**Kick-off: robotic loading cell with a five-drawer magazine**

Contract machinists who own a five-axis mill want it to cut through the night without an attendant. We will build 60 cells a year to stand at the mill's side.

**The mill**
- The opening in its side wall is 600 wide and 1,200 high, with its sill 700 above the floor. It must be closed while the spindle runs.
- The vice is 715 behind the wall's outer face and 100 rearward of the opening's middle. Its jaws are 1.2 m up and open to 64 mm.
- The mill supplies air at 4 bar, the shop 6 bar and 400 V three-phase.

**The work**
- The first job is bar blanks of Ø60 × 58, at least 200 between refills. Later parts weigh up to 10 kg.
- Stock lies on trays of 1,200 × 800, with up to 300 kg in a drawer, between 0.4 and 1.7 m above the floor.
- The opening may be used only once for each change of part.
- The cell must change to a second part size unattended. Tools fit a flange to ISO 9409-1-63-4-M6.
- One person refills it while the mill cuts.

**The site**
- With its guards shut, the cell may take 4.5 m out from the mill's wall and 2.2 m across.
- Two fork trucks bring it in, one at each end, with forks up to 200 × 100. The heaviest lift is 3.5 t.
- Parts drip coolant, and the room drifts by 10 K.
- Interlocks follow ISO 14119 and powered guards ISO 14120.

**Ourselves**
We are a fabrication and machine shop. We build and service the robot ourselves, and may buy its motors and gear units. Our foundry sets one core to a casting. Our saw and router can't take a sheet 1.5 m wide.

## Design

**Reaching a vice behind a wall**

The vice settles the kind of robot. A gantry comes down from above, but here the way in is a side opening, so its ram would need a second arm to reach 715 inward. A six-axis arm does both jobs.

The arm stands between magazine and mill. The vice is 1.56 m from its first axis. Links of 840 and 890, with an offset of 215 at the elbow and 75 at the shoulder, bring the wrist's centre out to 75 + 840 + 916 = 1,831. On the deck, the shoulder would be level with the sill. A bridge pedestal with its top at 820 lifts it to 1,285, close to the opening's middle at 1,300, and leaves room underneath for the air unit.

To turn from drawer to mill, the arm could swing round its first axis. But forearm and tool are 1.2 m long, and the front fence is under 0.7 m away. So the arm folds over backward. That keeps the cell narrow and costs headroom: with both links upright, the wrist is at 820 + 465 + 840 + 890 = 3,015.

One visit for each change means two hands. Two three-jaw heads sit back to back on one block: one takes the finished part, the other sets the blank. A tool changer on the standard flange lets the arm swap this gripper for a second one, parked on a stand, with an empty stand for the one it puts down.

**What each axis must hold**

Two 10 kg parts and about 7 kg of gripper make 27 kg. I take the link masses as estimates: 18 for the lower arm, 28 elbow, 13 forearm, 4 wrist.

- J2, stretched level: (18 × 0.42 + 28 × 0.9 + 13 × 1.4 + 4 × 1.8 + 27 × 2.0) × 9.8 = 1,100 N m. The motor gives 12 × 121 × 0.8 = 1,160, and the reducer is rated 1,225.
- J3: about 435 N m, against 5.7 × 121 × 0.8 = 550 from the motor and 600 from the reducer.
- J1 only accelerates: 190 kg m² × 2.9 rad/s² = 550 N m, against 5.7 × 133 × 0.8 = 606 from the motor and 980 from the reducer.
- J5: 27 × 0.26 × 9.8 = 69 N m, and 71 with the wrist's own weight, against 82. J4 sees the same with the wrist bent square, against 99.
- J6, with one head full: about 16 N m, against 33.

The controller holds a fully loaded tool to 6 m/s². J4's bearing then carries about 325 × 1.6 = 520 N m of its 580.

J1 to J3 get cycloidal reducers, whose own bearings carry the links. J4 to J6 get strain-wave units, which are short. J1 and J4 are hollow for the leads, so their motors stand beside the axis and drive through spur gears. The J5 and J6 motors could sit at the wrist, but each weighs 2.2 kg and is 160 long behind its flange. They go into the forearm instead, and drive through two concentric shafts, mitre gears and, for J6, a short belt. The price is that J6's motor must also turn whenever J5 bends.

At 60 sets a year the links are sand castings, each on one core, with milled seats. Base and turret are ductile iron; the castings from the lower arm outward are A356, because J2 has to lift them. Spur gears are hobbed from 16MnCr5 and case-hardened; the mitre gears are bought. Flat covers are laser cut.

**Drawers without motors**

Five levels at a pitch of 256 put the tray tops at 472 to 1,496. Each tray holds 7 × 7 blanks, 245 in all. A drive for every drawer would mean five motors for something that two movers already pass. So the operator pushes a drawer by its handle, and the arm pulls it by an eye, with one gripper jaw. Travel is 790 toward the operator and 950 toward the arm.

A full drawer weighs some 400 kg, or 1 kN on each of four rollers. They run on supported 30 mm shafts. Grooved rollers guide one side; plain ones let the other float, so the walls needn't be exactly parallel. Spring-driven pins of 16 lock each drawer, and air withdraws them, so a drawer stays locked if the air fails.

Trays are routed from HDPE, which grows. Three slots that point at the tray's middle keep it centred, and 10 K moves the farthest pocket 452 × 0.00018 × 10 = 0.8. Pockets of 63 leave 1.5 round a blank. A welded pan under each tray catches coolant. Blind pockets would hold 2.9 ml round each blank, or 49 × 2.9 = 142 ml a tray, so each has a hole of 8 at its rim. The holes lead into grooves, routed with the tray turned over, and one that crosses the others ends above a cock at the pan's edge.

Separate frames for magazine and arm would have to be aligned again at every site. One welded plinth, 3,500 × 1,500, carries both. It has fork pockets of 230 × 115 at each end and stands on four hollow jack screws.

**Closing the opening and keeping people out**

The hatch door weighs about 29 kg. Lifting it would take 290 N, far above the 75 N that I allow a powered guard without a safety edge. It slides sideways instead, on a profile rail. At the mill's 4 bar a cylinder of 16 bore would push 201 × 0.4 = 80 N, less its friction. Friction can't be counted on, so a twin regulator on the inside of the mill's wall holds both its lines to 3.5 bar, or 201 × 0.35 = 70 N.

The fence has six steel posts and 5 mm polycarbonate panes. The two widest, 1,575 and 1,543, are beyond our saw and router, so the sheet's supplier cuts them. Four posts are tied to the mill or the magazine, and the panes brace the other two. The rear bay is a locked gate.

At the drawers the operator's side stays open. A laser scanner watches the bay, and the arm moves no drawer while anyone is in it. Someone who steps round a wall's end is seen late, so the front cross bars carry safety edges, and within 120 of the store the arm moves a drawer at only 25 mm/s.

**Leads that twist**

A jacketed harness twists badly, so through J1 and J4 the leads run singly, greased and untied, between two holds. J1's lie in a loop inside the base. J4's have about 0.776 m free, so ±270° is 270 / 0.776 = 348° a metre, on leads rated for 360. Those for J3 and beyond run up the lower arm in two jackets. The gripper's conduit passes outside the wrist, which has no way through for it.

**Building and servicing**

Plinth, walls, drawers and pedestal are welded and coated first. Rails go onto the walls, and drawers run in from the end. The arm starts with its turret, and the base goes on from below. At J1 to J4 the reducer goes in first and the motor last. The arm goes on its pedestal complete. Hatch and fence are fitted on site. Three screws free a magazine side panel and open the way to the locks. Fourteen plugs serve the gear grease.

**Check against the brief**

One change that I ask for isn't in the model below yet, and it holds up the release: stronger heads and fingers for heavy parts.

- 200 blanks: met for room, 245; that the arm reaches every pocket is to be tested.
- Trays of 1,200 × 800: met. 300 kg a drawer: to be tested, both for the rollers' M12 studs, which carry 1 kN at 22 from the drawer's side, and for how easily one person moves it.
- Stock between 0.4 and 1.7 m: met, 472 to 1,496. At the top level, parts must be lifted over a drawer end at 1,649. That is too high for 10 kg, so for parts over 3 kg the controller, which is still to be designed, must leave the top drawer locked when its button is pressed, and such parts have four drawers; the next end is at 1,649 − 256 = 1,393, where setting 10 kg in the back row, at arm's length, is still to be tested.
- 10 kg parts: torque is to be checked once the links are weighed, with J2 only 5 % inside its motor at full stretch. Grip is missed: 10 × 15.8 = 158 N on 1,000 N of jaw force needs a friction of 0.16, which rests on knurled fingers and oily parts. Oily steel gives about 0.1, and a grip should hold double: such parts need heads of 158 × 2 / 0.1 = 3,160 N, and stouter fingers, as each M8 stud would bear three times its present load. If the estimated masses hold, J2 can bear only 3 kg more, so it has to be worked out how two such heads and their fingers can stay within that.
- Standard flange: met, with four M6 on a circle of 63, a recess of 40 and a dowel of 6.
- One use of the opening: the two heads allow it; turning them over inside the mill is to be tested.
- A second part size: to be tested. The second gripper is there, but its fingers must be set, and trays routed, for that part.
- Placing in a vice with 2 mm each side: to be tested, as is the way in, which takes J3 to within 1° of its limit.
- Footprint: met, 4.11 × 1.96 m over the stop button and the gate, without the controller's cabinet, which stands apart. The ceiling must be clear well above 3 m: at full stretch upward, the tip of the tool's nozzle, 528 from the wrist's centre, reaches 820 + 465 + 840 + 916 + 528 = 3,569. The buyer must tell us the room's height before release.
- Lift: met by estimate, about 3.1 t even with the fence. Forks: met, 200 × 100 in pockets of 230 × 115.
- Supplies: met for air at 6 and 4 bar. The 400 V feeds the controller, which isn't part of this design yet.
- 10 K: met at the trays, where the slots hold the shift to 0.8 and the arm's links add 1,730 × 0.000022 × 10 = 0.4, within the 1.5 round a blank. At the vice that 0.4 comes off the 2 mm and belongs in its test. Coolant: met in the drawers. Up to the pockets' floors, the pan's free edge and the grooves hold 0.25 + 0.27 = 0.52 l, or 10 ml for each of 49 blanks, and the operator opens the cock over a can at each refill. The pan lies level, so a film stays in it and must be wiped out. How much a part still drips between vice and drawer, once the nozzle has blown it off, is to be measured.
- ISO 14119 and 14120, and the opening closed while the spindle runs: designed for; stopping times, refilling during cutting and door force are to be tested.
- Our own robot, one core, sheet width: met, with two panes bought cut.

The weakest spot is the grip, with a third of the force that 10 kg needs. Next come J4's leads: 3 % inside their rating, with no life test yet.

design.py (build123d, millimetres) builds the pieces and their assembly, and ends with product, the parts list, where each made piece names the folder of its shop programs. Part 1 of 7:

FILE: design.py
"""Machine loading cell: five-drawer magazine, six-axis arm, double gripper, fence and side hatch, beside its host machine."""
import math
from bisect import bisect
from collections import defaultdict, namedtuple
from contextlib import contextmanager
from functools import cache
from itertools import accumulate

from build123d import *


SIDES = (-1, 1)

# Plinth; x = 0 at the operator's end
PLINTH_L, PLINTH_W, DECK_Z, DECK_T, DECK_INSET = 3500, 1500, 230, 10, 8
BEAM_W, BEAM_H, BEAM_WALL, END_T = 120, 220, 6, 8
DECK_L, ROBOT_DECK_T = 2530, 20
FLOOR_Z = BEAM_H + ROBOT_DECK_T
FORK_Y, FORK_W, FORK_H, FORK_L, FORK_T = 235, 230, 115, 1150, 5
LIFT_HOLE_X, LIFT_HOLE_D = -3372, 60
BEAM_LEAD_X = -3315  # a hole in the inner wall, by which two leads reach the far lifting hole
CROSS_BEAM, CROSS_BEAM_WALL, CROSS_BEAM_X = 100, 5, (-600, -1270, -1940, -2530, -3200, -3430)
SLOT_X, SLOT_Y, SLOT_L, SLOT_W = -185, 545, 160, 56
JACKS, JACK_M, JACK_L, JACK_HOLE_D = [(SLOT_X, SLOT_Y), (-2900, 605)], 24, 36, 30  # reached through the slots, and through two plugged holes
JACK_PLATE_W, JACK_PLATE_T, JACK_PLATE_Z = 120, 20, 10
DECK_SCREWS, ROBOT_DECK_SCREWS = [(-65, side * 555) for side in SIDES], [(-3420, side * 170) for side in SIDES]  # they close the threads for the plates' lifting eyes

# Magazine; u runs along it from its middle
MID_X = -1270
WALL_IN, SKIN, TUBE, WALL_U = 673, 2, 70, 1250
TUBE_WALL, HEAVY_WALL = 6, 8  # as thick as the M6 and M8 threads in them
WALL_OUT = WALL_IN + SKIN + TUBE
FRAME_Y = WALL_OUT - TUBE / 2
SEAM_Z, WAIST_Z, NOSE_Z, WALL_TOP, TOP_U, CAP_T = 1705, 1720, 1865, 2185, 640, 3
HEAD_Z, HEAD_U = WALL_TOP - CAP_T - TUBE / 2, 630
SILL_Z = DECK_Z + TUBE / 2
NOSE_U, END_POST_U, MID_POST_U = WALL_U - TUBE / 2, 1045, 445
SIDE_PANEL_Z, SIDE_PANEL_MID = (DECK_Z + 2, SEAM_Z - 2), (DECK_Z + SEAM_Z) / 2
NOSE_SCREW_Z, UPPER_SCREW_Z, TOP_SCREW_U = [SIDE_PANEL_MID + k * 630 for k in (-1, 0, 1)], (1850, 2050), (-480, 0, 480)
TAIL_U, HOOK_GAP, HOOK_Y, HOOK_L, PEG_HOLE_D = END_POST_U - TUBE / 2, 2, 690, 1320, 14  # the side sheet is split behind the fence post
LEVELS, LEVEL_PITCH, RAIL_Z0 = 5, 256, 455
RAIL_Z = [RAIL_Z0 + k * LEVEL_PITCH for k in range(LEVELS)]
RAIL_D, RAIL_H, RAIL_FOOT, RAIL_SCREW, RAIL_U = 30, 37, 7, 20, (-1245, 1080)  # supported shaft SBR30
RAIL_Y = WALL_IN - RAIL_H
BAR_U, BAR_W, BAR_H, BAR_T, BAR_SCREW = 440, 70, 32, 3, 19
STRIP_T, STRIP_Z = 6, (-27, -15)
SAFETY_EDGE_W, SAFETY_EDGE_H = 25, 28
BAR_Z = [RAIL_Z0 - 50 + k * LEVEL_PITCH for k in range(LEVELS + 1)]
BRACKET_U, BRACKET_W, BRACKET_LEG, BRACKET_T = (-1205, -760, 760, 1205), 90, 58, 5
BRACKET_Y = WALL_IN - TUBE / 2
KICK_U, KICK_SCREW_Y = 420, (-500, 0, 500)
PARTITION_U, WINDOW_Z, WINDOW_W, WINDOW_H, WINDOW_RIM, WINDOW_FRAME_T, PANE_T = 400, 1832, 836, 190, 48, 6, 4
HOOD_U, HOOD_KNEE, HOOD_TOP, HOOD_ROOF_Y, HOOD_ANGLE, HOOD_SCREW_Z = 535, 2295, 2495, 547, 40, 2208
HOOD_SCREW_U, HOOD_RAIL_T = (-400, 0, 400), 6
FASCIA_T, FASCIA_TOP, FASCIA_SIDE, FASCIA_SCREW_Y, FASCIA_SCREW_Z = 6, 100, 72, 470, 2465
TOWER_U, TOWER_Y, STOP_BUTTON_Z = 245, 460, 1790
HOSE_U, HOSE_Z, LEAD_HOLE_D, WIDE_HOLE_D, LEAD_U, LEAD_Z = -300, 345, 20, 44, -250, 1950
DECK_HOLES, DECK_HOLE_D = [(-1420, 450), (-3315, 490)], 30
CELL_SOCKET, HOST_SOCKET = (-3315, 410), (600, 380)  # on the robot's deck, and on the host's wall
SCANNER_U, SCANNER_L, SCANNER_W, SCANNER_H, SCANNER_SCREWS, SCANNER_LEAD_Z = 490, 100, 106, 80, [(-38, -43), (-38, 43)], 255
REQUEST_U, PANEL_HOLE = [-1090 + 60 * k for k in range(LEVELS)], 22.3  # IEC 60947-5-1

# Drawers; z = 0 on the rail's axis. End 1 is the operator's, end -1 the arm's
TRAY_L, TRAY_W, TRAY_T, TRAY_PLAY = 800, 1200, 15, 2
DRAWER_L, DRAWER_FRONT_W, DRAWER_LOW, DRAWER_HIGH, DRAWER_SIDE_HIGH = 850, 1236, -40, 170, 90
TRAVEL = {1: 790, -1: -950}  # at the arm's end the last row of pockets stands clear of the drawers above
DRAWER_SIDE_T, DRAWER_END_T, PAN_T, BEARER, BEARER_WALL, BEARER_X = 12, 6, 2, 40, 4, (-330, 0, 330)
DRAWER_IN_X, DRAWER_IN_Y = DRAWER_L / 2 - DRAWER_END_T, TRAY_W / 2 + TRAY_PLAY
DRAWER_OUT_Y = DRAWER_IN_Y + DRAWER_SIDE_T
ROLLER_X, ROLLER_Z, KEEPER_D, KEEPER_GAP = 270, 41, 26, 0.5
KEEPER_Z = -(RAIL_D + KEEPER_D) / 2 - KEEPER_GAP
LOCK_X, LOCK_Z, LOCK_STROKE, LOCK_M, PIN_D, PIN_TIP_Y, LOCK_BAR, LOCK_BAR_T = 390, 148, 25, 24, 16, 645, (-20, 60), 16
BLOCK_XS = (LOCK_X, LOCK_X - TRAVEL[1])
LOCK_U = {"near": -LOCK_X, "far": LOCK_X + TRAVEL[-1]}  # the near lock holds in the store and at the operator's end, the far one at the arm's
LOCK_U["store"], WALL_LOCKS = -LOCK_U["far"], {"far": ["far"], "near": ["near", "store"]}  # the store pin stands opposite the far one, and works with it
LOCK_BLOCK_T, LOCK_BLOCK_W, LOCK_BLOCK_Y, NOTCH_W, NOTCH_Y, NOTCH_LEAD, RAMP, RAMP_Y = 16, 34, 655, 16.3, 643, 2, 25, 642
SWITCH_Z, SWITCH_M, SWITCH_Y, SWITCH_L, TAG_W, TAG_Y, TAG_SCREW, TAG_SCREW_Y = 124, 12, 671, 45, 26, (627, 667), 7, 634
STORE_BUFFER_Y = 648
STOP_U, STOP_D, STOP_L, STOP_Z = 1218, 36, 51, {1: 38, -1: 96}
BUFFER_D, BUFFER_L, LUG_T, LUG_W, LUG_H = 40, 40, 12, 43, 88
EYE_Z, EYE_T, EYE_L, EYE_W, EYE_X, EYE_SLOT_W, EYE_FLOOR, EYE_LEAD = 162, 8, 95, 76, 69, 20, 20, 4
PULL_LEAN, PULL_BITE = 40, 25  # the jaw that moves a drawer leans so far from upright, and reaches so far past the eye's middle
LOCATOR_Y, LOCATOR_D, LOCATOR_HOLE_D, LOCATOR_SLOT, SPIGOT_D = 520, 16, 16.2, 24, 10
BLANKS, BLANK_PITCH, BLANK_D, BLANK_H, POCKET_D, POCKET_DEEP, POCKET_LEAD = 7, (87, 123), 60, 58, 63, 10, 2
DRAIN_D, DRAIN_GROOVE, DRAIN_AT, DRAIN_M, DRAIN_BOSS = 8, (10, 3), (385, 123), 10, (24, 10)  # the cock sits under the groove that crosses the others
HANDLE_SPAN, HANDLE_Z, KNOB_Z, TRAY_HANDLE_Y, LABEL_Y, LABEL_Z = 620, 85, 145, 480, 470, 75

# Pedestal and gripper stand
ROBOT_X, ROBOT_Y, PEDESTAL_Z = -3330, -395, 820
BRIDGE_W, BRIDGE_L, BRIDGE_T, LEG, LEG_X, LEG_Y, FOOT_T, BRACE_Z = 350, 1400, 20, 100, 115, 645, 20, 620
LEG_WALL, BRACE_WALL, PARK_T, PARK_WALL, PARK_SHIFT, PARK_PINS = 6, 2, 8, 3, 15, [(-45, 30), (12, 30)]
FOOT_SCREWS = [(-125, -80), (0, -80), (125, -80), (0, 25)]
FOOT_DOWEL, ARM_SEAT_W, ARM_SEAT_DEEP = (0, -35), 360, 0.4
DOWEL_SLOT = (8.04, 12, 4.02)  # the second dowel of a pair stands in a slot that points at the first
PARK_X, PARK_Y, PARK_Z, PARK_SCREW = -3040, -185, 430, 50
FREE_PARK_Y = 300  # the empty stand that takes the other gripper

# Fence
POST, POST_WALL, POST_H, PANEL_T, PANEL_HOLE_D, PANEL_Z = 60, 5, 2170, 5, 7, (170, 2165)
FENCE_X, FENCE_Y, RETURN_Y, FAR_X, FAR_Y = (-3860, -2315), -1050, -790, (-3960, -2455), 790
PANEL_SCREW_Z, PANEL_LAP = (300, 880, 1460, 2040), 15
POST_SPIGOT_D, POST_SPIGOT_H, POST_SCREW_Z = 49, 160, (30, 130)
HOST_TIE_Z, TIE_T, TIE_W, TIE_Z, TIE_FOOT_Y, TIE_SCREW = (580, 2000), 5, 44, (-28, 12), (25, 85), 12  # from the post's face and the screws' height
WALL_TIE_Z, LOCK_TIE_U, KEY_HOLE_D, THICK_WASHER = NOSE_SCREW_Z[::2], -1200, 12, 3
FILLER_SCREW_Z, FILLER_LAP, FILLER_GAP = [z + 30 for z in PANEL_SCREW_Z], 36, 5
GATE_EDGES, HINGE_Z, HINGE_AT, HINGE_H, HINGE_T, HINGE_SCREW_Z = (-26, 12), (280, 800, 1940), (-37, 38), 70, 4, 20  # from the posts' axes
STILE, STILE_WALL, STILE_TOP, GATE_RAIL_H, GATE_RAIL_Z, GATE_RAIL_SCREW_X = 40, 4, 2080, 60, (200, 730), (-380, 0, 380)
GATE_LOCK, GATE_LOCK_Z, GATE_LOCK_SCREWS, GATE_SLOT, GATE_SLOT_Y, FUNNEL, TONGUE_SET = (40, 200, 40), 1000, (-80, 35), (6, 18, 28), 70, 4, 4
GATE_BUFFER_W, GATE_BUFFER_L, GATE_BUFFER_Z = 50, 100, (GATE_RAIL_Z[1], HINGE_Z[2])
ESCAPE_D, ESCAPE_Y, ESCAPE_TRAVEL, GATE_BOX, GATE_BOX_Z, GATE_BOX_SCREWS = 40, -25, 8, (44, 190, 50), 1250, (-80, 80)
GUARD_LOCK, GUARD_LOCK_SCREWS, GUARD_SLOT_Y, TONGUE_RISE, TONGUE_REACH, TONGUE_SCREW = (36, 160, 34), (-60, 25), 55, 20, 44, 15

# Host machine and hatch
HOST_X, HOST_Y, HOST_Z, HOST_WALL = (-6860, -4085), (-745, 2515), (270, 2540), 70
HATCH_Y, HATCH_Z, PANE_Y, PANE_Z = (-260, 340), (700, 1900), (-200, 275), (750, 1590)
DOOR_LAP, DOOR_T, DOOR_FLANGE, DOOR_TAB, DOOR_STROKE, REVEAL = 30, 5, 58, (104, 70), 630, 8
PANE_LAP, SAFETY_PANE_T, PANE_RIM, PANE_RIM_T, PANE_SCREW_LAP, HATCH_LOCK_Z = 12, 12, 32, 14, 22, 1750
TRACK_IN, TRACK_Y, TRACK_SCREW_Y, TRACK_H, RUNNER_Y, RUNNER_SCREW = 36, (-280, 960), (*range(-260, 640, 120), 760, 940), 28, (-200, 280), 13  # profile rail 15
LIFT_IN, LIFT_Y, LIFT_L, LIFT_W, LIFT_DEEP, CARRIAGE_Y, CARRIAGE_SCREWS = 88, -150, 810, 30, 38, -60, (-20, 20)
GUIDE_Y, GUIDE_Z, GUIDE_W, GUIDE_H, GUIDE_LIFT, GUIDE_SCREW_Y = (-290, 680), 660, 40, 25, 10, (-260, 195, 650)
GUIDE_HOLE_D = 7  # ISO 273 coarse, for M6

SHOULDER_X, SHOULDER_Z, LOWER_ARM, ELBOW_Z, FOREARM, FLANGE_X = 75, 465, 840, 215, 890, 139
RANGES = {"J1": (-180, 180), "J2": (-100, 150), "J3": (-225, 150), "J4": (-270, 270), "J5": (-140, 140), "J6": (-360, 360)}
POSE = {"J1": -8, "J2": -8, "J3": -2, "J4": 0, "J5": -12, "J6": 0}
STOCK, RIDGE, DRAFT = 3, 5.5, 1.2  # machining stock on castings, at the ridge of a drafted face, and its angle

# Reducers. z = 0 under the case's flange; the output face looks up
Reducer = namedtuple("Reducer", "flange t pcd n m body depth top out_z out out_pcd out_n out_m out_deep hollow")
R1 = Reducer(250, 22, 230, 12, 10, 200, 14, 52, 56, 170, 132, 8, 12, 22, 68)
R2 = Reducer(221, 20, 202, 12, 10, 182, 22, 52, 56, 150, 110, 8, 12, 24, 0)
R3 = Reducer(183, 16, 166, 12, 8, 148, 18, 46, 50, 120, 88, 8, 10, 20, 0)
R4 = Reducer(147, 11, 132, 8, 6, 115, 32, 20, 25, 97, 72, 8, 6, 14, 36)
R5 = Reducer(108, 8, 96, 8, 5, 84, 6, 22, 26, 66, 48, 8, 6, 12, 0)
R6 = Reducer(88, 7, 78, 8, 4, 68, 5, 21, 24, 54, 30, 8, 4, 10, 0)
RATIO = {"J1": 61, "J2": 121, "J3": 121, "J4": -50, "J5": -80, "J6": -50}

# Servo motors with IEC flanges. z = 0 on the flange face; the shaft points up
Motor = namedtuple("Motor", "side pcd m ear pilot pilot_l shaft shaft_l key stator brake cap")
M1 = Motor(110, 130, 8, 12, 95, 4, 19, 45, 6, 120, 40, 28)
M2 = Motor(130, 145, 8, 14, 110, 5, 22, 50, 6, 155, 45, 30)
M3 = Motor(100, 115, 8, 12, 95, 4, 19, 40, 6, 125, 38, 27)
M4 = Motor(60, 70, 4, 7, 50, 3, 14, 30, 5, 96, 32, 22)
MOTOR_SEAL_D, MOTOR_SEAL_W = {M1: 32, M4: 24}, 7  # the motors whose shafts stand in grease
INPUT_PLAY = 0.03  # the shafts of J2 and J3 slide into their reducers' inputs: bore F7 on k6, keyway JS9

# Gears, case-hardened, with ground bores; those without a key are shrunk on. They run in semi-fluid gear grease, which is changed through two plugs in each chamber
Gear = namedtuple("Gear", "module teeth width bore hub hub_l key")
J1_PINION, J1_WHEEL = Gear(2, 44, 20, 19, 44, 12, 6), Gear(2, 96, 20, 89.95, 110, 0, 0)
J4_PINION, J4_WHEEL = Gear(1.5, 28, 14, 14, 30, 9, 5), Gear(1.5, 44, 14, 47.96, 58, 0, 0)
WRIST_PINION, OUTER_GEAR, INNER_GEAR = Gear(1, 32, 8, 14, 26, 11, 5), Gear(1, 32, 8, 19.97, 23.8, 4, 0), Gear(1, 32, 8, 7.98, 10.6, 3, 0)
BACKLASH = 0.1  # of the module, on each gear
J1_OFFSET = J1_PINION.module * (J1_PINION.teeth + J1_WHEEL.teeth) / 2
J4_OFFSET = J4_PINION.module * (J4_PINION.teeth + J4_WHEEL.teeth) / 2
WRIST_OFFSET = WRIST_PINION.module * WRIST_PINION.teeth
PORT_M, PORT_PITCH, PORT_THREAD, PLUG_L, PLUG_SUNK = 8, 1, 13, 8, 1  # DIN 906 plugs

# Base and turret; z = 0 under the foot
FOOT, FOOT_H, FOOT_BOLTS, BASE_H, BOX_X, BOX_W, BOX_H = 330, 25, 280, 175, -235, 200, 165
J1_SEAT, BASE_CEILING, SPOT_FACE_Z, EARTH_X = 180, 106, 23, -70
FOOT_DOWELS = [(0, -152), (0, 152)]
PLATE_W, PLATE_H, PLATE_T, PLATE_Z = 170, 140, 6, 84
PLATE_SCREWS = [(y, z) for y in (-76, 76) for z in (-61, 61)]
SOCKET_FLANGE, SOCKET_FLANGE_T, SOCKET_CUT_OUT, SOCKET_H, SOCKET_DEEP = (43, 93, 4), 4, (35, 65, 2), 29, 14  # bulkhead housing of size 10 B, EN 175301-801
SOCKET_SCREWS = [(x, y) for x in (-16, 16) for y in (-41.5, 41.5)]
SOCKETS, AIR_AT, AIR_M = {"Arm socket": -47, "Wrist socket": 0}, (50, -46), 16
BOARD_L, BOARD_W, BOARD_T, BOARD_AT, BOARD_HOLES, STANDOFF = 84, 36, 1.6, (49, 6), (76, 28), 8
BATTERY_AT, BATTERY_SCREW, BATTERY_LEAD, BATTERY_PLUG, ENCODER_PLUGS = (53, 14), 33, (28, 14), (29, 5), (-20, 0)
TUBE_D, TUBE_BORE, TUBE_PCD, TUBE_FLANGE_T, TUBE_FLANGE_D, BUSH_BORE, BUSH_L = 62, 55, 80, 5, 94, 49, 12
DISC_D, DISC_T, DISC_X, DISC_Y, DISC_Z, DISC_FIXING = 80, 20, 13, -98, 286, (26, 14)  # it lies in the turret's window
DISC_HOLES, DISC_CAP_W, DISC_CAP_L, DISC_SCREW_Y = [(0, 13), (0, -13)], 16, 74, 29
J1_GEAR_Z, J1_MOTOR_Z, J1_SEAL_Z, WINDOW_Z1 = 214, 262, 240, 292
DRUM_R, DRUM_Y, OUTPUT_Y, J2_MOTOR_Y = 153, (-122, 150), -128, -20
DRUM_COVER_D, DRUM_COVER_PCD, DRUM_LEADS, DRUM_LEAD_D = 276, 258, [(-22, -94), (22, -94)], 30

# Lower arm; rows run from J2 to J3: along, rear edge, front edge
ARM_Y, ARM_HALF, ARM_WALL = -175, 48, 9
ARM_ROWS = [(-108, -108, 108), (20, -118, 100), (120, -166, 38), (260, -200, -26), (420, -208, -46), (600, -178, -22), (740, -126, 36), (830, -94, 86), (930, -90, 90)]
HUB_IN, HUB_FLOOR, HUB_OUT, COVER_T, CLAMP_DISC_T = -125, -148, -226, 3, 4
Hub = namedtuple("Hub", "z reducer pad opening cover pcd")
HUBS = [Hub(0, R2, 98, 134, 172, 154), Hub(LOWER_ARM, R3, 80, 110, 144, 128)]
CLAMPS = [(150, -192), (690, -164)]  # along, rear
HARNESS_D, HARNESS_Y, CLAMP_H, CLAMP_CAP_H, CLAMP_Y = 18, (22, 51), 62, 13, (9, 64)
HARNESS_SEAT_D = HARNESS_D - 0.5  # each clamp squeezes the jacket by that much

# Clips on pillars, which hold the leads that twist through J1 and J4; each is a size under what it grips
CLIP_W, CLIP_WALL, CLIP_LUG, CLIP_LUG_T, PILLAR_FLATS, PILLAR_STUD, PILLAR_THREAD = 12, 2.5, 7, 1.6, 8, 8, 12
SHORT_PILLAR, LONG_PILLAR = 40, 60
Clip = namedtuple("Clip", "size pillar at")
BASE_CLIP, ELBOW_CLIP, FOREARM_CLIP = Clip(25, SHORT_PILLAR, (-64, -64)), Clip(17, SHORT_PILLAR, (51, 106)), Clip(14, LONG_PILLAR, (406, 7))

# Elbow and forearm; x runs along J4 from above J3
ELBOW_R, ELBOW_Y, J3_MOTOR_Y = 102, (-122, 45), -30
CONE_X, CONE_R, CONE_SCREWS = (40, 215), (108, 86), 199
J4_SEAT, J4_PLATE_X, J4_PLATE_T, J4_PLATE_D, J4_PLATE_PCD, J4_GEAR_X, J4_TUBE_D = 197, 125, 8, 180, 169, 142, 32
FOREARM_X, FOREARM_W, FOREARM_H, FOREARM_WALL = (235, 620), 130, 144, 7
HUB_X, HUB_D, HUB_PCD = 219, 136, 117
J4_SEAL_X, J4_SEAL_D, J4_TUBE_END = 231, 42, 241
LID_X, LID_L, LID_W, LID_SCREWS = 400, 220, 74, [(x, y) for x in (-98, 0, 98) for y in (-29, 29)]
VALVE_X, VALVE_L, VALVE_H, VALVE_SCREW, HOSE_D, HOSE_HOLE_D, HARNESS_HOLE_Y = 348, 64, 58, 22, 16, 22, -4
MOTOR_PLATE_T, NECK_SCREWS = 8, [(y, z) for y in (-50, 50) for z in (-24, 24)]
NECK_X = FOREARM_X[1] + MOTOR_PLATE_T
NECK_FLANGE_T, CHAMBER, NECK_DOWEL_Y, DOWEL_D, DOWEL_L = 12, 24, 50, 8, 20

# Wrist; origin where J4 and J5 cross
J5_SEAT, TRUNNION_Y, J6_SEAT, CROSS_X = -38, (46, 53), 100, 78
CHEEK_OUT, CHEEK_Y, CHEEK_R, CHEEK_PCD, CHEEK_SPIGOT, CHEEK_FLOOR, CHEEK_LID_T = -76, (45, 73), (28, 27), 36, 25, 55, 2
DOME_D, DOME_H, DOME_CROWN, DOME_PCD = 100, 24, 18, 86
PULLEY_Y, PULLEY_D, PULLEY_W, BELT_W, BELT_T = 56, 28, 12, 9, 2
IDLER_D, IDLER_H, IDLER_RISE, IDLER_THROW = 20, 13, 11, 2.5  # on the belt's back; turning it takes up 2 of belt either way
CHEEK_LID_SCREWS = [(x, z) for x in (18, 58) for z in (-23, 23)]
SMALL_MITRE, MITRE_BACK, BIG_MITRE_BACK, SPACER_L, CHAMBER_Y, LIP_Y, LIP_D = (1.25, 20, 8.5), 15, 32, 12, 24, 51, 15  # module, teeth and toe
CROSS_SHAFT_Y, CROSS_COLLAR_D, CROSS_FLAT, CROSS_BEARING_D, CROSS_BEARING_W = (7.5, 67.5), 11.4, 3.5, 19, 6
OUTER_D, INNER_D, NECK_BEARING_X = 20, 8, -43
FLANGE_D, FLANGE_T, FLANGE_PCD, FLANGE_RECESS, RECESS_DEEP = 80, 17, 63, 40, 6.5  # ISO 9409-1-63-4-M6

# Gripper; x = 0 on the tool flange
MASTER_L, MASTER_SPIGOT, TOOL_PLATE_L, BLOCK, BLOCK_Y = 32, 5.5, 34, 110, 60
BLOCK_X = MASTER_L + TOOL_PLATE_L + BLOCK / 2
HEAD_D, HEAD_H, HEAD_PCD, JAW_ANGLES, JAW_STROKE = 110, 55, 94, (30, 150, 270), 10
JAW_R, JAW_W, JAW_T, JAW_SCREW_R, FINGER_R, FINGER_D, FINGER_L = (16, 150), 20, 14, (24, 52), (38.5, 80, 110, 138), 12, 40
NOZZLE_AT, NOZZLE_D, NOZZLE_WALL, NOZZLE_STUB, NOZZLE_LEGS, NOZZLE_BEND = (36, 20), 8, 1.5, 16, (160, 94, 200), 24
NOZZLE_SLEEVE_D, NOZZLE_SLEEVE_L = 16, 80
TUBE_WAY_D, TOMMY_D, TOMMY_Z, SMALL_DOWEL_D, SMALL_DOWEL_L = 20, 4, 7, 5, 12
SMALL_DOWEL_SLOT = (7, 5.04, 2.52)  # the second dowel of a head or changer plate stands in a slot that points at the first
FITTINGS = [("+Z", (-25, -20, BLOCK / 2)), ("+X", (BLOCK / 2, -8, -25))]

PITCH = {3: 0.5, 4: 0.7, 5: 0.8, 6: 1, 8: 1.25, 10: 1.5, 12: 1.75, 16: 2}
CLEAR = {3: 3.4, 4: 4.5, 5: 5.5, 6: 6.6, 8: 9, 10: 11, 12: 13.5, 16: 17.5}
CAP_HEAD = {3: 5.5, 4: 7, 5: 8.5, 6: 10, 8: 13, 10: 16, 12: 18, 16: 24}
LEAD, BEARING_GRIP = 0.5, 0.006  # lead-in chamfers; interference of a bearing on a k5 shaft or in an M7 seat
SUNK_M4 = (8, 4.5)  # counterbore
CUT = Mode.SUBTRACT
WAYS = {"+X": Vector(1, 0, 0), "-X": Vector(-1, 0, 0), "+Y": Vector(0, 1, 0), "-Y": Vector(0, -1, 0), "+Z": Vector(0, 0, 1), "-Z": Vector(0, 0, -1)}


# Features

def facing(way, at=(0, 0, 0)):
    """The plane through a point whose normal is the given way."""
    return Plane(at, x_dir=(0, 1, 0) if way[1] == "X" else (1, 0, 0), z_dir=WAYS[way])


XY, YZ, XZ, ZX = facing("+Z"), facing("+X"), facing("-Y"), facing("+Y")


def polar(r, angle):
    return r * math.cos(math.radians(angle)), r * math.sin(math.radians(angle))


def ring(way, centre, pcd, n, start=None):
    """Points of a bolt circle; the first lies half a pitch off the plane's x."""
    first = 180 / n if start is None else start
    plane = facing("-Y" if way[1] == "Y" else "+" + way[1], centre)
    return [plane.from_local_coords(polar(pcd / 2, first + k * 360 / n)) for k in range(n)]


def block(x0, x1, y0, y1, z0, z1, mode=Mode.ADD):
    with Locations(((x0 + x1) / 2, (y0 + y1) / 2, (z0 + z1) / 2)):
        Box(abs(x1 - x0), abs(y1 - y0), abs(z1 - z0), mode=mode)


def outline(corners):
    """A face through corners (u, v) or (u, v, radius)."""
    with BuildSketch(mode=Mode.PRIVATE) as drawn:
        Polygon(*[c[:2] for c in corners], align=None)
        for c in corners:
            if len(c) > 2:
                fillet(drawn.vertices().sort_by_distance((*c[:2], 0))[0], c[2])
    return drawn.sketch


def figure(shape):
    """A circle of a diameter, a rectangle (w, h, radius), or an outline."""
    if isinstance(shape, list):
        return outline(shape)
    if isinstance(shape, Sketch):
        return shape
    with BuildSketch(mode=Mode.PRIVATE) as drawn:
        if not isinstance(shape, tuple):
            Circle(shape / 2)
        elif 2 * shape[2] == min(shape[:2]):
            SlotOverall(max(shape[:2]), min(shape[:2]), rotation=90 * (shape[0] < shape[1]))
        elif shape[2]:
            RectangleRounded(*shape)
        else:
            Rectangle(*shape[:2])
    return drawn.sketch


def prism(plane, shape, w0, w1, mode=Mode.ADD):
    """Extrudes a figure from w0 to w1 along the plane's normal."""
    extrude(plane.offset(w0) * figure(shape), w1 - w0, dir=plane.z_dir, mode=mode)


def spin(profile, plane=XY, mode=Mode.ADD):
    """Revolves corners (radius, height) about the plane's normal."""
    revolve(Plane(plane.origin, x_dir=plane.x_dir, z_dir=-plane.y_dir) * outline(profile), Axis(plane.origin, plane.z_dir), mode=mode)


def sleeve(bore, d, z0, z1, c=LEAD):
    """The profile of a ring or disc with its edges broken."""
    inside = [(bore / 2, z1 - c), (bore / 2, z0 + c), (bore / 2 + c, z0)] if bore else [(0, z1), (0, z0)]
    return inside + [(d / 2 - c, z0), (d / 2, z0 + c), (d / 2, z1 - c), (d / 2 - c, z1)] + [(bore / 2 + c, z1)] * bool(bore)


def pattern(way, points, profile, mode=CUT):
    with BuildPart(mode=Mode.PRIVATE) as tool:
        spin(profile)
    with Locations(*[facing(way, p) for p in points]):
        add(tool.part, mode=mode)


def drill(way, points, d, depth, counterbore=None):
    """Plain holes entered from the given way; counterbore is (diameter, depth)."""
    top = [(counterbore[0] / 2, 0), (counterbore[0] / 2, -counterbore[1]), (d / 2, -counterbore[1])] if counterbore else [(d / 2, 0)]
    pattern(way, points, [(0, 0), *top, (d / 2, -depth), (0, -depth)])


def tap(way, points, m, depth):
    """Blind threads, with the core hole three pitches deeper."""
    core, floor = (m - PITCH[m]) / 2, depth + 3 * PITCH[m]
    pattern(way, points, [(0, 0), (m / 2, 0), (m / 2, -depth), (core, -depth), (core, -floor), (0, -floor - 0.6 * core)])


def bent(plane, path, t, w0, w1, radius=None):
    """Sheet of thickness t along the corners of its mid-line, from w0 to w1."""
    r, path = radius or t, [Vector(p) for p in path]
    legs = [(b - a).normalized() for a, b in zip(path, path[1:])]
    edges = []
    for side in SIDES:
        corners = []
        for k, p in enumerate(path):
            a, b = legs[max(k - 1, 0)], legs[min(k, len(legs) - 1)]
            q = p + Vector(-(a + b).Y, (a + b).X) * (side * t / 2 / (1 + a.dot(b)))
            turn = a.cross(b).Z * side
            corners.append((q.X, q.Y) if abs(turn) < 1e-9 else (q.X, q.Y, r if turn > 0 else r + t))
        edges.append(corners)
    prism(plane, edges[0] + edges[1][::-1], w0, w1)


def hollow_bar(plane, w, h, wall, w0, w1):
    prism(plane, (w, h, 1.5 * wall), w0, w1)
    prism(plane, (w - 2 * wall, h - 2 * wall, 0.5 * wall), w0, w1, CUT)


# A machined seat: the way it is cut from, the middle of its floor, its figure, its height, a spigot left standing, a lead-in at its mouth
Seat = namedtuple("Seat", "way at shape height spigot lead", defaults=(0, False))


def seat_solid(s):
    with BuildPart(mode=Mode.PRIVATE) as cut:
        if s.lead:
            r = s.shape / 2
            spin([(0, 0), (r, 0), (r, s.height - LEAD), (r + LEAD, s.height), (0, s.height)], facing(s.way, s.at))
        else:
            prism(facing(s.way, s.at), s.shape, 0, s.height)
        if s.spigot:
            prism(facing(s.way, s.at), s.spigot, 0, s.height, CUT)
    return cut.part


def machine(seats):
    for s in seats:
        add(seat_solid(s), mode=CUT)


def bore(way, at, d, height):
    return Seat(way, at, d, height, lead=True)


def pilot(way, at, d, height):
    """A bore that a spigot of that size slides into; those over 100 are circled with an end mill and need more room."""
    return bore(way, at, d + (0.16 if d > 100 else 0.04), height)


def fine_pilot(way, at, d, height):
    """The same, finished by grinding, where a motor and a reducer must run in line."""
    return bore(way, at, d + 0.02, height)


def bearing_seat(way, at, d, height):
    return bore(way, at, d - BEARING_GRIP, height)


# A grease port: its mouth, the way out of it, and its depth to the chamber
Port = namedtuple("Port", "at way depth")


def radial_ports(axis, radius, angles, depth):
    return [Port(axis.from_local_coords(polar(radius, a)), axis.from_local_coords(polar(1, a)) - axis.origin, depth) for a in angles]


def grease_ports(ports):
    r, core = PORT_M / 2, (PORT_M - PORT_PITCH) / 2
    for p in ports:
        foot = [(r, -PORT_THREAD), (core, -PORT_THREAD), (core, -p.depth)] if p.depth > PORT_THREAD else [(r, -p.depth)]
        spin([(0, 2), (r, 2), *foot, (0, -p.depth)], Plane(p.at, z_dir=p.way), CUT)


def involute(angle):
    return math.tan(angle) - angle


def spur_outline(g):
    """Involute teeth of 20 degrees, the first on +x."""
    # The fillet that the hob leaves at each root is left off
    pitch = g.module * g.teeth / 2
    base, root, tip = pitch * math.cos(math.radians(20)), pitch - 1.25 * g.module, pitch + g.module
    half = lambda r: math.degrees((math.pi / 2 - BACKLASH) / g.teeth + involute(math.radians(20)) - involute(math.acos(min(base / r, 1))))
    low = max(base, root)
    with BuildLine(mode=Mode.PRIVATE) as tooth:
        for side in SIDES:
            ThreePointArc(*[polar(r, side * half(r)) for r in (low, (low + tip) / 2 - 0.15 * g.module, tip)])
            if low > root:
                Line(polar(root, side * half(low)), polar(low, side * half(low)))
        ThreePointArc(polar(tip, -half(tip)), polar(tip, 0), polar(tip, half(tip)))
        ThreePointArc(polar(root, half(low)), polar(root, 180 / g.teeth), polar(root, 360 / g.teeth - half(low)))
    return Sketch([Face(Wire([e.rotate(Axis.Z, k * 360 / g.teeth) for k in range(g.teeth) for e in tooth.edges()]))])


# Lofted bodies

def section(x, y0, y1, z0, z1, n, mid, slope, side):
    """The outline across X at x: y0 to y1 wide at height mid, z0 to z1 high. n: 2 an ellipse, 3 full, 6 nearly square; (above, below) if they differ. Both halves lean in from mid by slope, the draft."""
    y, half, edges = (y0 + y1) / 2, (y1 - y0) / 2, []
    for high, power in zip((z1 - mid, z0 - mid), n if isinstance(n, tuple) else (n, n)):
        if abs(high) < 1e-6:
            edges.append(Edge.make_line((x, y1, mid), (x, y0, mid)))
            continue
        lean = min(slope * abs(high), 0.6 * half)
        turns = [k * math.pi / 400 for k in range(401)]
        rise = [abs(math.sin(t)) ** (2 / power) if 0 < k < 400 else 0 for k, t in enumerate(turns)]
        fine = [Vector(x, y + (half - lean * r) * math.copysign(abs(math.cos(t)) ** (2 / power), math.cos(t)), mid + high * r) for t, r in zip(turns, rise)]
        run = [0, *accumulate((b - a).length for a, b in zip(fine, fine[1:]))]
        spots = [(bisect(run, s := run[-1] * k / 12) - 1, s) for k in range(1, 12)]
        points = [fine[0], *(fine[i] + (fine[i + 1] - fine[i]) * ((s - run[i]) / (run[i + 1] - run[i])) for i, s in spots), fine[-1]]
        ways = [Vector(0, -lean, way * high).normalized() * (run[-1] / 12) for way in (1, -1)]
        edges.append(Edge.make_spline(points, ways, parameters=list(range(13)), scale=False))
    return Wire([edges[side < 0], Edge.make_line((x, y0, mid), (x, y1, mid))] if side else edges)


def rounded(s, depth, how):
    """Rows that close the end s over depth: a "dome", a barrel about "y" or "z" (which narrows at its tip, for draft), or "flat" with an edge of that radius."""
    x, y0, y1, z0, z1, n, mid = s
    y, out = (y0 + y1) / 2, []
    for f in (0.12, 0.2, 0.3, 0.4, 0.5, 0.6, 0.7, 0.8, 0.87, 0.93, 0.97, 0.99, 1):
        fy, fz = {"dome": (f, f), "y": (1, f), "z": (f, 1 - (1 - f) ** 4 * 1.3), "flat": (1, 1)}[how]
        edge = abs(depth) * (1 - f) * (how == "flat")
        out.append((x + depth * (1 - math.sqrt(1 - f * f)), y + (y0 - y) * fy + edge, y + (y1 - y) * fy - edge, mid + (z0 - mid) * fz + edge, mid + (z1 - mid) * fz - edge, n, mid))
    return out


def even(rows):
    """Rows at even steps, on curves that pass through the given ones and never overshoot them: a loft through uneven sections bulges."""
    flat = [(*r[:5], *(r[5] if isinstance(r[5], tuple) else (r[5], r[5])), r[6]) for r in rows]
    steps = [math.hypot(b[0] - a[0], max(abs(v - u) for u, v in zip(a[1:5], b[1:5]))) for a, b in zip(flat, flat[1:])]
    rates = [[(v - u) / h for u, v in zip(a, b)] for a, b, h in zip(flat, flat[1:], steps)]
    slopes = [rates[0], *([2 * p * q / (p + q) if p * q > 0 else 0 for p, q in zip(a, b)] for a, b in zip(rates, rates[1:])), rates[-1]]
    out, count = [], min(max(round(sum(steps) / 15), 20), 40)
    for i in range(count):
        s, k = i * sum(steps) / (count - 1), 0
        while k < len(steps) - 1 and s > steps[k]:
            s, k = s - steps[k], k + 1
        t, h = s / steps[k], steps[k]
        r = [(1 + 2 * t) * (1 - t) ** 2 * a + t * (1 - t) ** 2 * h * p + t * t * (3 - 2 * t) * b + t * t * (t - 1) * h * q for a, b, p, q in zip(flat[k], flat[k + 1], slopes[k], slopes[k + 1])]
        out.append((*r[:5], (r[5], r[6]), r[7]))
    return out


def laid(rows, wall, start, end, past):
    rows = [(*r[:5], r[5] if len(r) > 5 else 2.5, r[6] if len(r) > 6 else (r[3] + r[4]) / 2) for r in rows]
    if wall:
        slope = lambda k, i: (rows[min(k + 1, len(rows) - 1)][i] - rows[max(k - 1, 0)][i]) / (rows[min(k + 1, len(rows) - 1)][0] - rows[max(k - 1, 0)][0])
        rows = [(r[0], *(r[i] + wall * math.hypot(1, slope(k, i)) * (1 if i % 2 else -1) for i in range(1, 5)), *r[5:]) for k, r in enumerate(rows)]
    for way, how in ((1, start), (-1, end)):
        first, rest = (rows[0], rows[1:]) if way > 0 else (rows[-1], rows[-2::-1])
        first = (first[0] + way * (wall if how else -past * bool(wall)), *first[1:])
        rows = ((rounded(first, way * max(how[0] - wall, 1), how[1]) if how else [first]) + rest)[::way]
    return even(rows)


def body(rows, wall=0.0, start=None, end=None, side=0, past=1.0, draft=1.5, at=Plane.XY):
    """A smooth solid along X through rows (x, y0, y1, z0, z1, n, mid); n and mid may be left off; mid = z0 (a flat bottom) is for solid bodies with square or dome ends only.
    start, end: (depth, "dome", "y", "z" or "flat") closes that end inside the first or last x, round or with an edge radius, and the next row lies further in than depth; None cuts it square and leaves it open.
    With wall: the room inside, which runs past an open end. side: 1 or -1 gives only what lies above or below mid; a room then reaches 1 past it, so that a half shell is the one less the other. at: where X, Y and Z lie."""
    rows = [(*r[:6], r[6] - side * bool(wall)) for r in laid(rows, wall, start, end, past)]
    near = [(rows[max(k - 1, 0)], rows[min(k + 1, len(rows) - 1)]) for k in range(len(rows))]
    steep = [min(math.hypot(1, max(abs(b[1] - a[1]), abs(b[2] - a[2])) / (b[0] - a[0])), 4) for a, b in near]
    return Solid.make_loft([at * section(*r, math.tan(math.radians(draft)) * s, side) for r, s in zip(rows, steep)])


# Plinth: a weldment

def make_side_beam():
    with BuildPart() as beam:
        hollow_bar(YZ, BEAM_W, BEAM_H, BEAM_WALL, END_T - PLINTH_L, -END_T)
        for way, side in (("-Y", -1), ("+Y", 1)):
            drill(way, [(LIFT_HOLE_X, side * BEAM_W / 2, 0)], LIFT_HOLE_D, BEAM_WALL)
        drill("-Y", [(BEAM_LEAD_X, -BEAM_W / 2, 0)], LEAD_HOLE_D, BEAM_WALL)
    return beam.part


def make_end_plate():
    with BuildPart() as plate:
        prism(XY, [(-PLINTH_W / 2, 0), (PLINTH_W / 2, 0), (PLINTH_W / 2, BEAM_H, 9), (-PLINTH_W / 2, BEAM_H, 9)], 0, END_T)
        for side in SIDES:
            prism(facing("+Z", (side * FORK_Y, 0, 0)), (FORK_W, 2 * FORK_H, FORK_T), 0, END_T, CUT)
    return plate.part


def make_fork_channel():
    y, z = (FORK_W + FORK_T) / 2, FORK_H + FORK_T / 2
    with BuildPart() as channel:
        bent(YZ, [(-y, 0), (-y, z), (y, z), (y, 0)], FORK_T, -FORK_L, 0, 5)
    return channel.part


def make_cross_beam():
    with BuildPart() as beam:
        hollow_bar(XZ, CROSS_BEAM, CROSS_BEAM, CROSS_BEAM_WALL, BEAM_W - PLINTH_W / 2, PLINTH_W / 2 - BEAM_W)
    return beam.part


def make_deck():
    half = PLINTH_W / 2 - DECK_INSET / 2
    with BuildPart() as deck:
        block(-DECK_L, -DECK_INSET / 2, -half, half, -DECK_T, 0)
        for side in SIDES:
            prism(facing("+Z", (SLOT_X, side * SLOT_Y, 0)), (SLOT_L, SLOT_W, SLOT_W / 2), -DECK_T, 0, CUT)
        drill("+Z", [(MID_X + u, side * BRACKET_Y, 0) for u in BRACKET_U for side in SIDES], 8, DECK_T)
        drill("+Z", [(MID_X + side * (KICK_U - 20), y, 0) for y in KICK_SCREW_Y for side in SIDES], 6, DECK_T)
        drill("+Z", [(MID_X, y, 0) for y in (-90, 90)], 6, DECK_T)  # valve island
        drill("+Z", [(MID_X + SCANNER_U + x, y, 0) for x, y in SCANNER_SCREWS], 6, DECK_T)
        drill("+Z", [(x, y, 0) for x, y in DECK_SCREWS], 8, DECK_T)
        drill("+Z", [(*DECK_HOLES[0], 0)], DECK_HOLE_D, DECK_T)
    return deck.part


def make_jack_plate():
    with BuildPart() as plate:  # it spans from a fork channel to a side beam
        block(-JACK_PLATE_W / 2, JACK_PLATE_W / 2, FORK_Y + FORK_W / 2 + FORK_T, PLINTH_W / 2 - BEAM_W, 0, JACK_PLATE_T)
        drill("+Z", [(0, y, JACK_PLATE_T) for _, y in JACKS], JACK_M, JACK_PLATE_T)
    return plate.part


def under_feet(spots, z):
    return [(ROBOT_X + side * x, side * (LEG_Y + y), z) for x, y in spots for side in SIDES]


def foot_screws(z):
    return under_feet(FOOT_SCREWS, z)

CELL_SOCKET_SEAT = Plane((*CELL_SOCKET, 0), x_dir=(0, 1, 0), z_dir=(0, 0, 1))


def make_robot_deck():
    half = PLINTH_W / 2 - DECK_INSET / 2
    with BuildPart() as deck:
        block(DECK_INSET / 2 - PLINTH_L, -DECK_L, -half, half, -ROBOT_DECK_T, 0)
        drill("+Z", foot_screws(0), 12, ROBOT_DECK_T)
        drill("+Z", [(*DECK_HOLES[1], 0)], DECK_HOLE_D, ROBOT_DECK_T)
        drill("+Z", under_feet([FOOT_DOWEL], 0), DOWEL_D, ROBOT_DECK_T)
        drill("+Z", [(PARK_X, y + side * PARK_SCREW, 0) for y in (PARK_Y, FREE_PARK_Y) for side in SIDES] + [(x, y, 0) for x, y in ROBOT_DECK_SCREWS], 8, ROBOT_DECK_T)
        drill("+Z", [(JACKS[1][0], side * JACKS[1][1], 0) for side in SIDES], JACK_HOLE_D, ROBOT_DECK_T)
        prism(CELL_SOCKET_SEAT, SOCKET_CUT_OUT, -ROBOT_DECK_T, 0, CUT)
        tap("+Z", [CELL_SOCKET_SEAT.from_local_coords(p) for p in SOCKET_SCREWS], 4, 10)
    return deck.part


# Wall frame: a weldment of square tube. Each tube lies about its own axis, its -y face toward the drawers

def make_nose_post():
    with BuildPart() as post:
        hollow_bar(XY, TUBE, TUBE, HEAVY_WALL, DECK_Z, WAIST_Z + TUBE / 2)
        drill("-Y", [(STOP_U - NOSE_U, -TUBE / 2, z + rise) for z in RAIL_Z for rise in STOP_Z.values()] + [(BRACKET_U[-1] - NOSE_U, -TUBE / 2, SILL_Z)], 8, HEAVY_WALL)
        drill("-Y", [(0, -TUBE / 2, WAIST_Z + 12)], 6, HEAVY_WALL)
        drill("+X", [(TUBE / 2, 0, z) for z in (*NOSE_SCREW_Z, WAIST_Z + 12)], 6, HEAVY_WALL)
        drill("+Y", [(-LOCK_TIE_U - NOSE_U, TUBE / 2, z) for z in WALL_TIE_Z], 6, HEAVY_WALL)
    return post.part


def make_left_nose_post():
    with BuildPart() as post:
        add(make_nose_post())
        mirror(about=Plane.YZ, mode=Mode.REPLACE)
    return post.part


def rail_post(bars):
    with BuildPart() as post:
        hollow_bar(XY, TUBE, TUBE, TUBE_WALL, SILL_Z + TUBE / 2, WAIST_Z - TUBE / 2)
        drill("-Y", [(0, -TUBE / 2, z + side * RAIL_SCREW) for z in RAIL_Z for side in SIDES], 6, TUBE_WALL)
        if bars:
            drill("-Y", [(0, -TUBE / 2, z - BAR_SCREW) for z in BAR_Z], 6, TUBE_WALL)
            drill("+X", [(TUBE / 2, 0, HOSE_Z)], DECK_HOLE_D, TUBE)
        else:
            drill("+Y", [(0, TUBE / 2, z) for z in WALL_TIE_Z], 6, TUBE_WALL)
            for way, side in (("-X", -1), ("+X", 1)):
                drill(way, [(side * TUBE / 2, 0, z) for z in NOSE_SCREW_Z], 8, TUBE_WALL)  # for the side panel's pegs
    return post.part


def make_end_post():
    return rail_post(False)


def make_middle_post():
    return rail_post(True)


def make_sill():
    with BuildPart() as sill:
        hollow_bar(YZ, TUBE, TUBE, HEAVY_WALL, TUBE - WALL_U, WALL_U - TUBE)
        drill("-Y", [(u, -TUBE / 2, 0) for u in BRACKET_U[1:3]], 8, HEAVY_WALL)
    return sill.part


def make_waist_tube():
    with BuildPart() as tube:
        hollow_bar(YZ, TUBE, TUBE, TUBE_WALL, TUBE - WALL_U, WALL_U - TUBE)
        drill("+Z", [(LEAD_U, 0, TUBE / 2)], LEAD_HOLE_D, TUBE)
    return tube.part


def make_upper_post():
    with BuildPart() as post:
        hollow_bar(XY, TUBE, TUBE, TUBE_WALL, WAIST_Z + TUBE / 2, HEAD_Z - TUBE / 2)
        drill("-Y", [(0, -TUBE / 2, z) for z in UPPER_SCREW_Z], 6, TUBE_WALL)
        drill("+X", [(TUBE / 2, 0, STOP_BUTTON_Z)], LEAD_HOLE_D, TUBE)
    return post.part


def make_head_tube():
    with BuildPart() as tube:
        hollow_bar(YZ, TUBE, TUBE, TUBE_WALL, -HEAD_U, HEAD_U)
        drill("+Z", [(u, 8, TUBE / 2) for u in TOP_SCREW_U], 6, TUBE_WALL)
        drill("+Y", [(side * (HEAD_U - 40), TUBE / 2, 0) for side in SIDES], 6, TUBE_WALL)
    return tube.part


def make_lock_bar():
    with BuildPart() as bar:
        block(*LOCK_BAR, 0, LOCK_BAR_T, SILL_Z + TUBE / 2, WAIST_Z - TUBE / 2)
        drill("+Y", [(0, LOCK_BAR_T, z + LOCK_Z) for z in RAIL_Z], LOCK_M, LOCK_BAR_T)
        drill("+Y", [(0, LOCK_BAR_T, z + SWITCH_Z) for z in RAIL_Z], SWITCH_M, LOCK_BAR_T)
    return bar.part


# Wall sheets, in the far wall's place; the near wall is the same, turned about the magazine's middle

RAIL_SCREWS_U, TOWARD_OPERATOR = (-END_POST_U, -MID_POST_U, MID_POST_U, END_POST_U), {"far": 1, "near": -1}
HOSE_HOLES = {"far": [HOSE_U], "near": [HOSE_U, -HOSE_U]}
EDGE_LEADS = [(BAR_U - BAR_W / 2 - SAFETY_EDGE_W / 2, z - SAFETY_EDGE_H / 2) for z in BAR_Z]


def inner_skin(wall):
    y = WALL_IN
    with BuildPart() as skin:
        block(-WALL_U + 4, WALL_U - 4, y, y + SKIN, DECK_Z, SEAM_Z - 1)
        drill("-Y", [(u, y, z + side * RAIL_SCREW) for u in RAIL_SCREWS_U for z in RAIL_Z for side in SIDES] + [(side * MID_POST_U, y, z - BAR_SCREW) for z in BAR_Z for side in SIDES], CLEAR[6], SKIN)
        drill("-Y", [(end * TOWARD_OPERATOR[wall] * STOP_U, y, z + STOP_Z[end]) for z in RAIL_Z for end in SIDES] + [(u, y, SILL_Z) for u in BRACKET_U], CLEAR[8], SKIN)
        drill("-Y", [(LOCK_U[lock], y, z + LOCK_Z) for lock in WALL_LOCKS[wall] for z in RAIL_Z], PIN_D + 4, SKIN)
        drill("-Y", [(LOCK_U[wall], y, z + SWITCH_Z) for z in RAIL_Z], SWITCH_M + 4, SKIN)
        drill("-Y", [(u, y, HOSE_Z) for u in HOSE_HOLES[wall]], WIDE_HOLE_D, SKIN)
        if wall == "far":
            drill("-Y", [(u, y, z) for u, z in EDGE_LEADS], LEAD_HOLE_D, SKIN)
    return skin.part


def make_far_inner_skin():
    return inner_skin("far")


def make_near_inner_skin():
    return inner_skin("near")


def gable(u, drop):
    """The outline of a wall's upper part, that much under its cap."""
    slope = (WALL_TOP - NOSE_Z) / (WALL_U - TOP_U)
    top, nose = WALL_TOP - drop, WALL_TOP - drop - slope * (u - TOP_U + 1)
    return [(-u, SEAM_Z + 1), (u, SEAM_Z + 1), (u, nose), (TOP_U - 1, top), (1 - TOP_U, top), (-u, nose)]


def make_inner_gable():
    with BuildPart() as skin:
        prism(XZ, gable(WALL_U - 4, CAP_T + 1), -WALL_IN - SKIN, -WALL_IN)
        drill("-Y", [(side * MID_POST_U, WALL_IN, z) for z in UPPER_SCREW_Z for side in SIDES] + [(side * NOSE_U, WALL_IN, WAIST_Z + 12) for side in SIDES], CLEAR[6], SKIN)
        drill("-Y", [(LEAD_U, WALL_IN, LEAD_Z)], LEAD_HOLE_D, SKIN)
    return skin.part


def make_near_inner_gable():
    with BuildPart() as skin:  # it carries a request button for each drawer
        add(make_inner_gable())
        drill("-Y", [(u, WALL_IN, STOP_BUTTON_Z) for u in REQUEST_U], PANEL_HOLE, SKIN)
    return skin.part


WALL_PATH = [(-WALL_U - SKIN / 2, WALL_IN), (-WALL_U - SKIN / 2, WALL_OUT + SKIN / 2), (WALL_U + SKIN / 2, WALL_OUT + SKIN / 2), (WALL_U + SKIN / 2, WALL_IN)]


def make_side_panel():
    """It covers the locks. Its rear flange hooks over three pegs: with the three screws at the nose out, it is drawn 10 toward the operator and lifted off, clear of the fence."""
    hook, face = HOOK_GAP - TAIL_U, WALL_OUT + SKIN / 2
    with BuildPart() as panel:
        bent(XY, [(hook + 3 * SKIN, face), *WALL_PATH[2:]], SKIN, *SIDE_PANEL_Z)
        bent(XY, [(hook + SKIN / 2, HOOK_Y), (hook + SKIN / 2, face), (0, face)], SKIN, SIDE_PANEL_MID - HOOK_L / 2, SIDE_PANEL_MID + HOOK_L / 2)
        drill("-X", [(hook, FRAME_Y, z) for z in NOSE_SCREW_Z], PEG_HOLE_D, SKIN)
        drill("+X", [(WALL_U + SKIN, FRAME_Y, z) for z in NOSE_SCREW_Z], CLEAR[6], SKIN)
    return panel.part


def make_tail_panel():
    with BuildPart() as panel:  # it stays on, behind the fence post
        bent(XY, [*WALL_PATH[:2], (-TAIL_U, WALL_OUT + SKIN / 2)], SKIN, *SIDE_PANEL_Z)
        drill("-X", [(-WALL_U - SKIN, FRAME_Y, z) for z in NOSE_SCREW_Z], CLEAR[6], SKIN)
        drill("+Y", [(u, WALL_OUT + SKIN, z) for u in (LOCK_TIE_U, -END_POST_U) for z in WALL_TIE_Z], CLEAR[6], SKIN)
    return panel.part


def make_gable_panel():
    with BuildPart() as panel:
        bent(XY, WALL_PATH, SKIN, SEAM_Z + 1, NOSE_Z - 8)
        prism(XZ, gable(WALL_U - 6, CAP_T + 1), -WALL_OUT - SKIN, -WALL_OUT)
        for way, side in (("-X", -1), ("+X", 1)):
            drill(way, [(side * (WALL_U + SKIN), FRAME_Y, WAIST_Z + 12)], CLEAR[6], SKIN)
        drill("+Y", [(side * (HEAD_U - 40), WALL_OUT + SKIN, HEAD_Z) for side in SIDES], CLEAR[6], SKIN)
        drill("+X", [(WALL_U + SKIN, FRAME_Y, STOP_BUTTON_Z)], PANEL_HOLE, SKIN)
    return panel.part


def make_wall_cap():
    top, nose = WALL_TOP - CAP_T / 2, NOSE_Z - CAP_T / 2
    with BuildPart() as cap:
        bent(XZ, [(-WALL_U - SKIN, nose), (-TOP_U, top), (TOP_U, top), (WALL_U + SKIN, nose)], CAP_T, -WALL_OUT - SKIN, -WALL_IN, 4)
        drill("+Z", [(u, FRAME_Y + 8, WALL_TOP) for u in TOP_SCREW_U], CLEAR[6], CAP_T)
    return cap.part


def make_wall_bracket():
    half = BRACKET_T / 2
    with BuildPart() as bracket:
        bent(YZ, [(-BRACKET_LEG, half), (-half, half), (-half, BRACKET_LEG)], BRACKET_T, -BRACKET_W / 2, BRACKET_W / 2)
        drill("+Z", [(0, BRACKET_Y - WALL_IN, BRACKET_T)], CLEAR[8], BRACKET_T)
        drill("-Y", [(0, -BRACKET_T, SILL_Z - DECK_Z)], CLEAR[8], BRACKET_T)
    return bracket.part


def make_cross_bar():
    half, x = BAR_T / 2, (BAR_W - BAR_T) / 2
    with BuildPart() as bar:
        bent(XZ, [(-x, -BAR_H + 4), (-x, -half), (x, -half), (x, -BAR_H + 4)], BAR_T, 14 - WALL_IN, WALL_IN - 14)
        bent(YZ, [(half - WALL_IN, -BAR_H), (half - WALL_IN, -half), (WALL_IN - half, -half), (WALL_IN - half, -BAR_H)], BAR_T, -24, 24)
        for way, side in (("-Y", -1), ("+Y", 1)):
            drill(way, [(MID_POST_U - BAR_U, side * WALL_IN, -BAR_SCREW)], CLEAR[6], BAR_T)
    return bar.part


def make_kick_panel():
    with BuildPart() as panel:
        bent(XZ, [(-40, SKIN / 2), (0, SKIN / 2), (0, BAR_Z[0] - DECK_Z - BAR_H - 2)], SKIN, 3 - WALL_IN, WALL_IN - 3)
        drill("+Z", [(-20, y, SKIN) for y in KICK_SCREW_Y], CLEAR[6], SKIN)
        drill("+X", [(SKIN / 2, 0, SCANNER_LEAD_Z - DECK_Z)], LEAD_HOLE_D, SKIN)
    return panel.part


def hood_line(inset, top_inset, low):
    """The hood's section, that far inside its outer face."""
    y, lean = WALL_OUT + SKIN - inset, inset * math.tan(math.radians(22.5))
    right = [(y, low), (y, HOOD_KNEE - lean), (HOOD_ROOF_Y - lean + top_inset - inset, HOOD_TOP - top_inset)]
    return right + [(-a, b) for a, b in right[::-1]]


WINDOW_SCREWS = [(y * (WINDOW_W + WINDOW_RIM) / 2, z * (WINDOW_H + WINDOW_RIM) / 2) for y in (-1, 0, 1) for z in SIDES]


def make_partition():
    y = WALL_IN - SKIN / 2
    with BuildPart() as wall:
        bent(XY, [(72, -y), (SKIN / 2, -y), (SKIN / 2, y), (72, y)], SKIN, BAR_Z[-1] + 2, WALL_TOP - 10)
        right = [(WALL_IN - 8, WALL_TOP - 20), (WALL_IN - 8, WALL_TOP + 5), (WALL_IN + 20, WALL_TOP + 5), (WALL_IN + 20, WALL_TOP + 50), *hood_line(5, 5, WALL_TOP + 50)[:3]]
        prism(YZ, right + [(-a, b) for a, b in right[::-1]], 0, SKIN)
        prism(facing("+X", (0, 0, WINDOW_Z)), (WINDOW_W, WINDOW_H, 5), 0, SKIN, CUT)
        drill("+X", [(SKIN, a, WINDOW_Z + b) for a, b in WINDOW_SCREWS], CLEAR[5], SKIN)
        for way, side in (("-Y", -1), ("+Y", 1)):
            drill(way, [(MID_POST_U - PARTITION_U, side * WALL_IN, z) for z in UPPER_SCREW_Z], CLEAR[6], SKIN)
    return wall.part


def make_window_pane():
    with BuildPart() as pane:
        prism(XY, (WINDOW_W + 2 * WINDOW_RIM - 6, WINDOW_H + 2 * WINDOW_RIM - 6, 5), 0, PANE_T)
        drill("+Z", [(a, b, PANE_T) for a, b in WINDOW_SCREWS], PANEL_HOLE_D, PANE_T)
    return pane.part


def make_window_frame():
    with BuildPart() as frame:
        prism(XY, (WINDOW_W + 2 * WINDOW_RIM, WINDOW_H + 2 * WINDOW_RIM, 5), 0, WINDOW_FRAME_T)
        prism(XY, (WINDOW_W, WINDOW_H, 5), 0, WINDOW_FRAME_T, CUT)
        drill("+Z", [(a, b, WINDOW_FRAME_T) for a, b in WINDOW_SCREWS], 5, WINDOW_FRAME_T)
    return frame.part


def make_hood_rail():
    half = HOOD_RAIL_T / 2
    with BuildPart() as rail:
        bent(YZ, [(-HOOD_ANGLE - 4, half), (-half, half), (-half, HOOD_ANGLE)], HOOD_RAIL_T, 15 - HOOD_U, HOOD_U - 15)
        drill("+Z", [(u, FRAME_Y + 8 - WALL_OUT, HOOD_RAIL_T) for u in TOP_SCREW_U], CLEAR[6], HOOD_RAIL_T)
        drill("+Y", [(u, 0, HOOD_SCREW_Z - WALL_TOP) for u in HOOD_SCREW_U], 6, HOOD_RAIL_T)
    return rail.part


def make_hood():
    lip, z, x = HOOD_ROOF_Y - 40, HOOD_TOP - SKIN / 2, HOOD_U - SKIN / 2
    with BuildPart() as hood:
        bent(YZ, hood_line(SKIN / 2, SKIN / 2, WALL_TOP + 2), SKIN, -HOOD_U, HOOD_U)
        for side in SIDES:
            block(side * (HOOD_U - 8), side * HOOD_U, -lip - 3, lip + 3, HOOD_TOP - SKIN, HOOD_TOP, CUT)
        bent(XZ, [(-x, HOOD_TOP - 48), (-x, z), (x, z), (x, HOOD_TOP - 48)], SKIN, -lip, lip)
        for side, across, along in ((-1, "-Y", "-X"), (1, "+Y", "+X")):
            drill(across, [(u, side * (WALL_OUT + SKIN), HOOD_SCREW_Z) for u in HOOD_SCREW_U], CLEAR[6], SKIN)
            drill(along, [(side * HOOD_U, y * FASCIA_SCREW_Y, FASCIA_SCREW_Z) for y in SIDES], CLEAR[6], SKIN)
        drill("+Z", [(TOWER_U, TOWER_Y, HOOD_TOP)], PANEL_HOLE, SKIN)
    return hood.part


def make_fascia():
    with BuildPart() as fascia:
        prism(XY, hood_line(-2, -2, WALL_TOP + 1) + hood_line(FASCIA_SIDE, FASCIA_TOP, WALL_TOP + 1)[::-1], 0, FASCIA_T)
        drill("+Z", [(y * FASCIA_SCREW_Y, FASCIA_SCREW_Z, FASCIA_T) for y in SIDES], CLEAR[6], FASCIA_T)
    return fascia.part
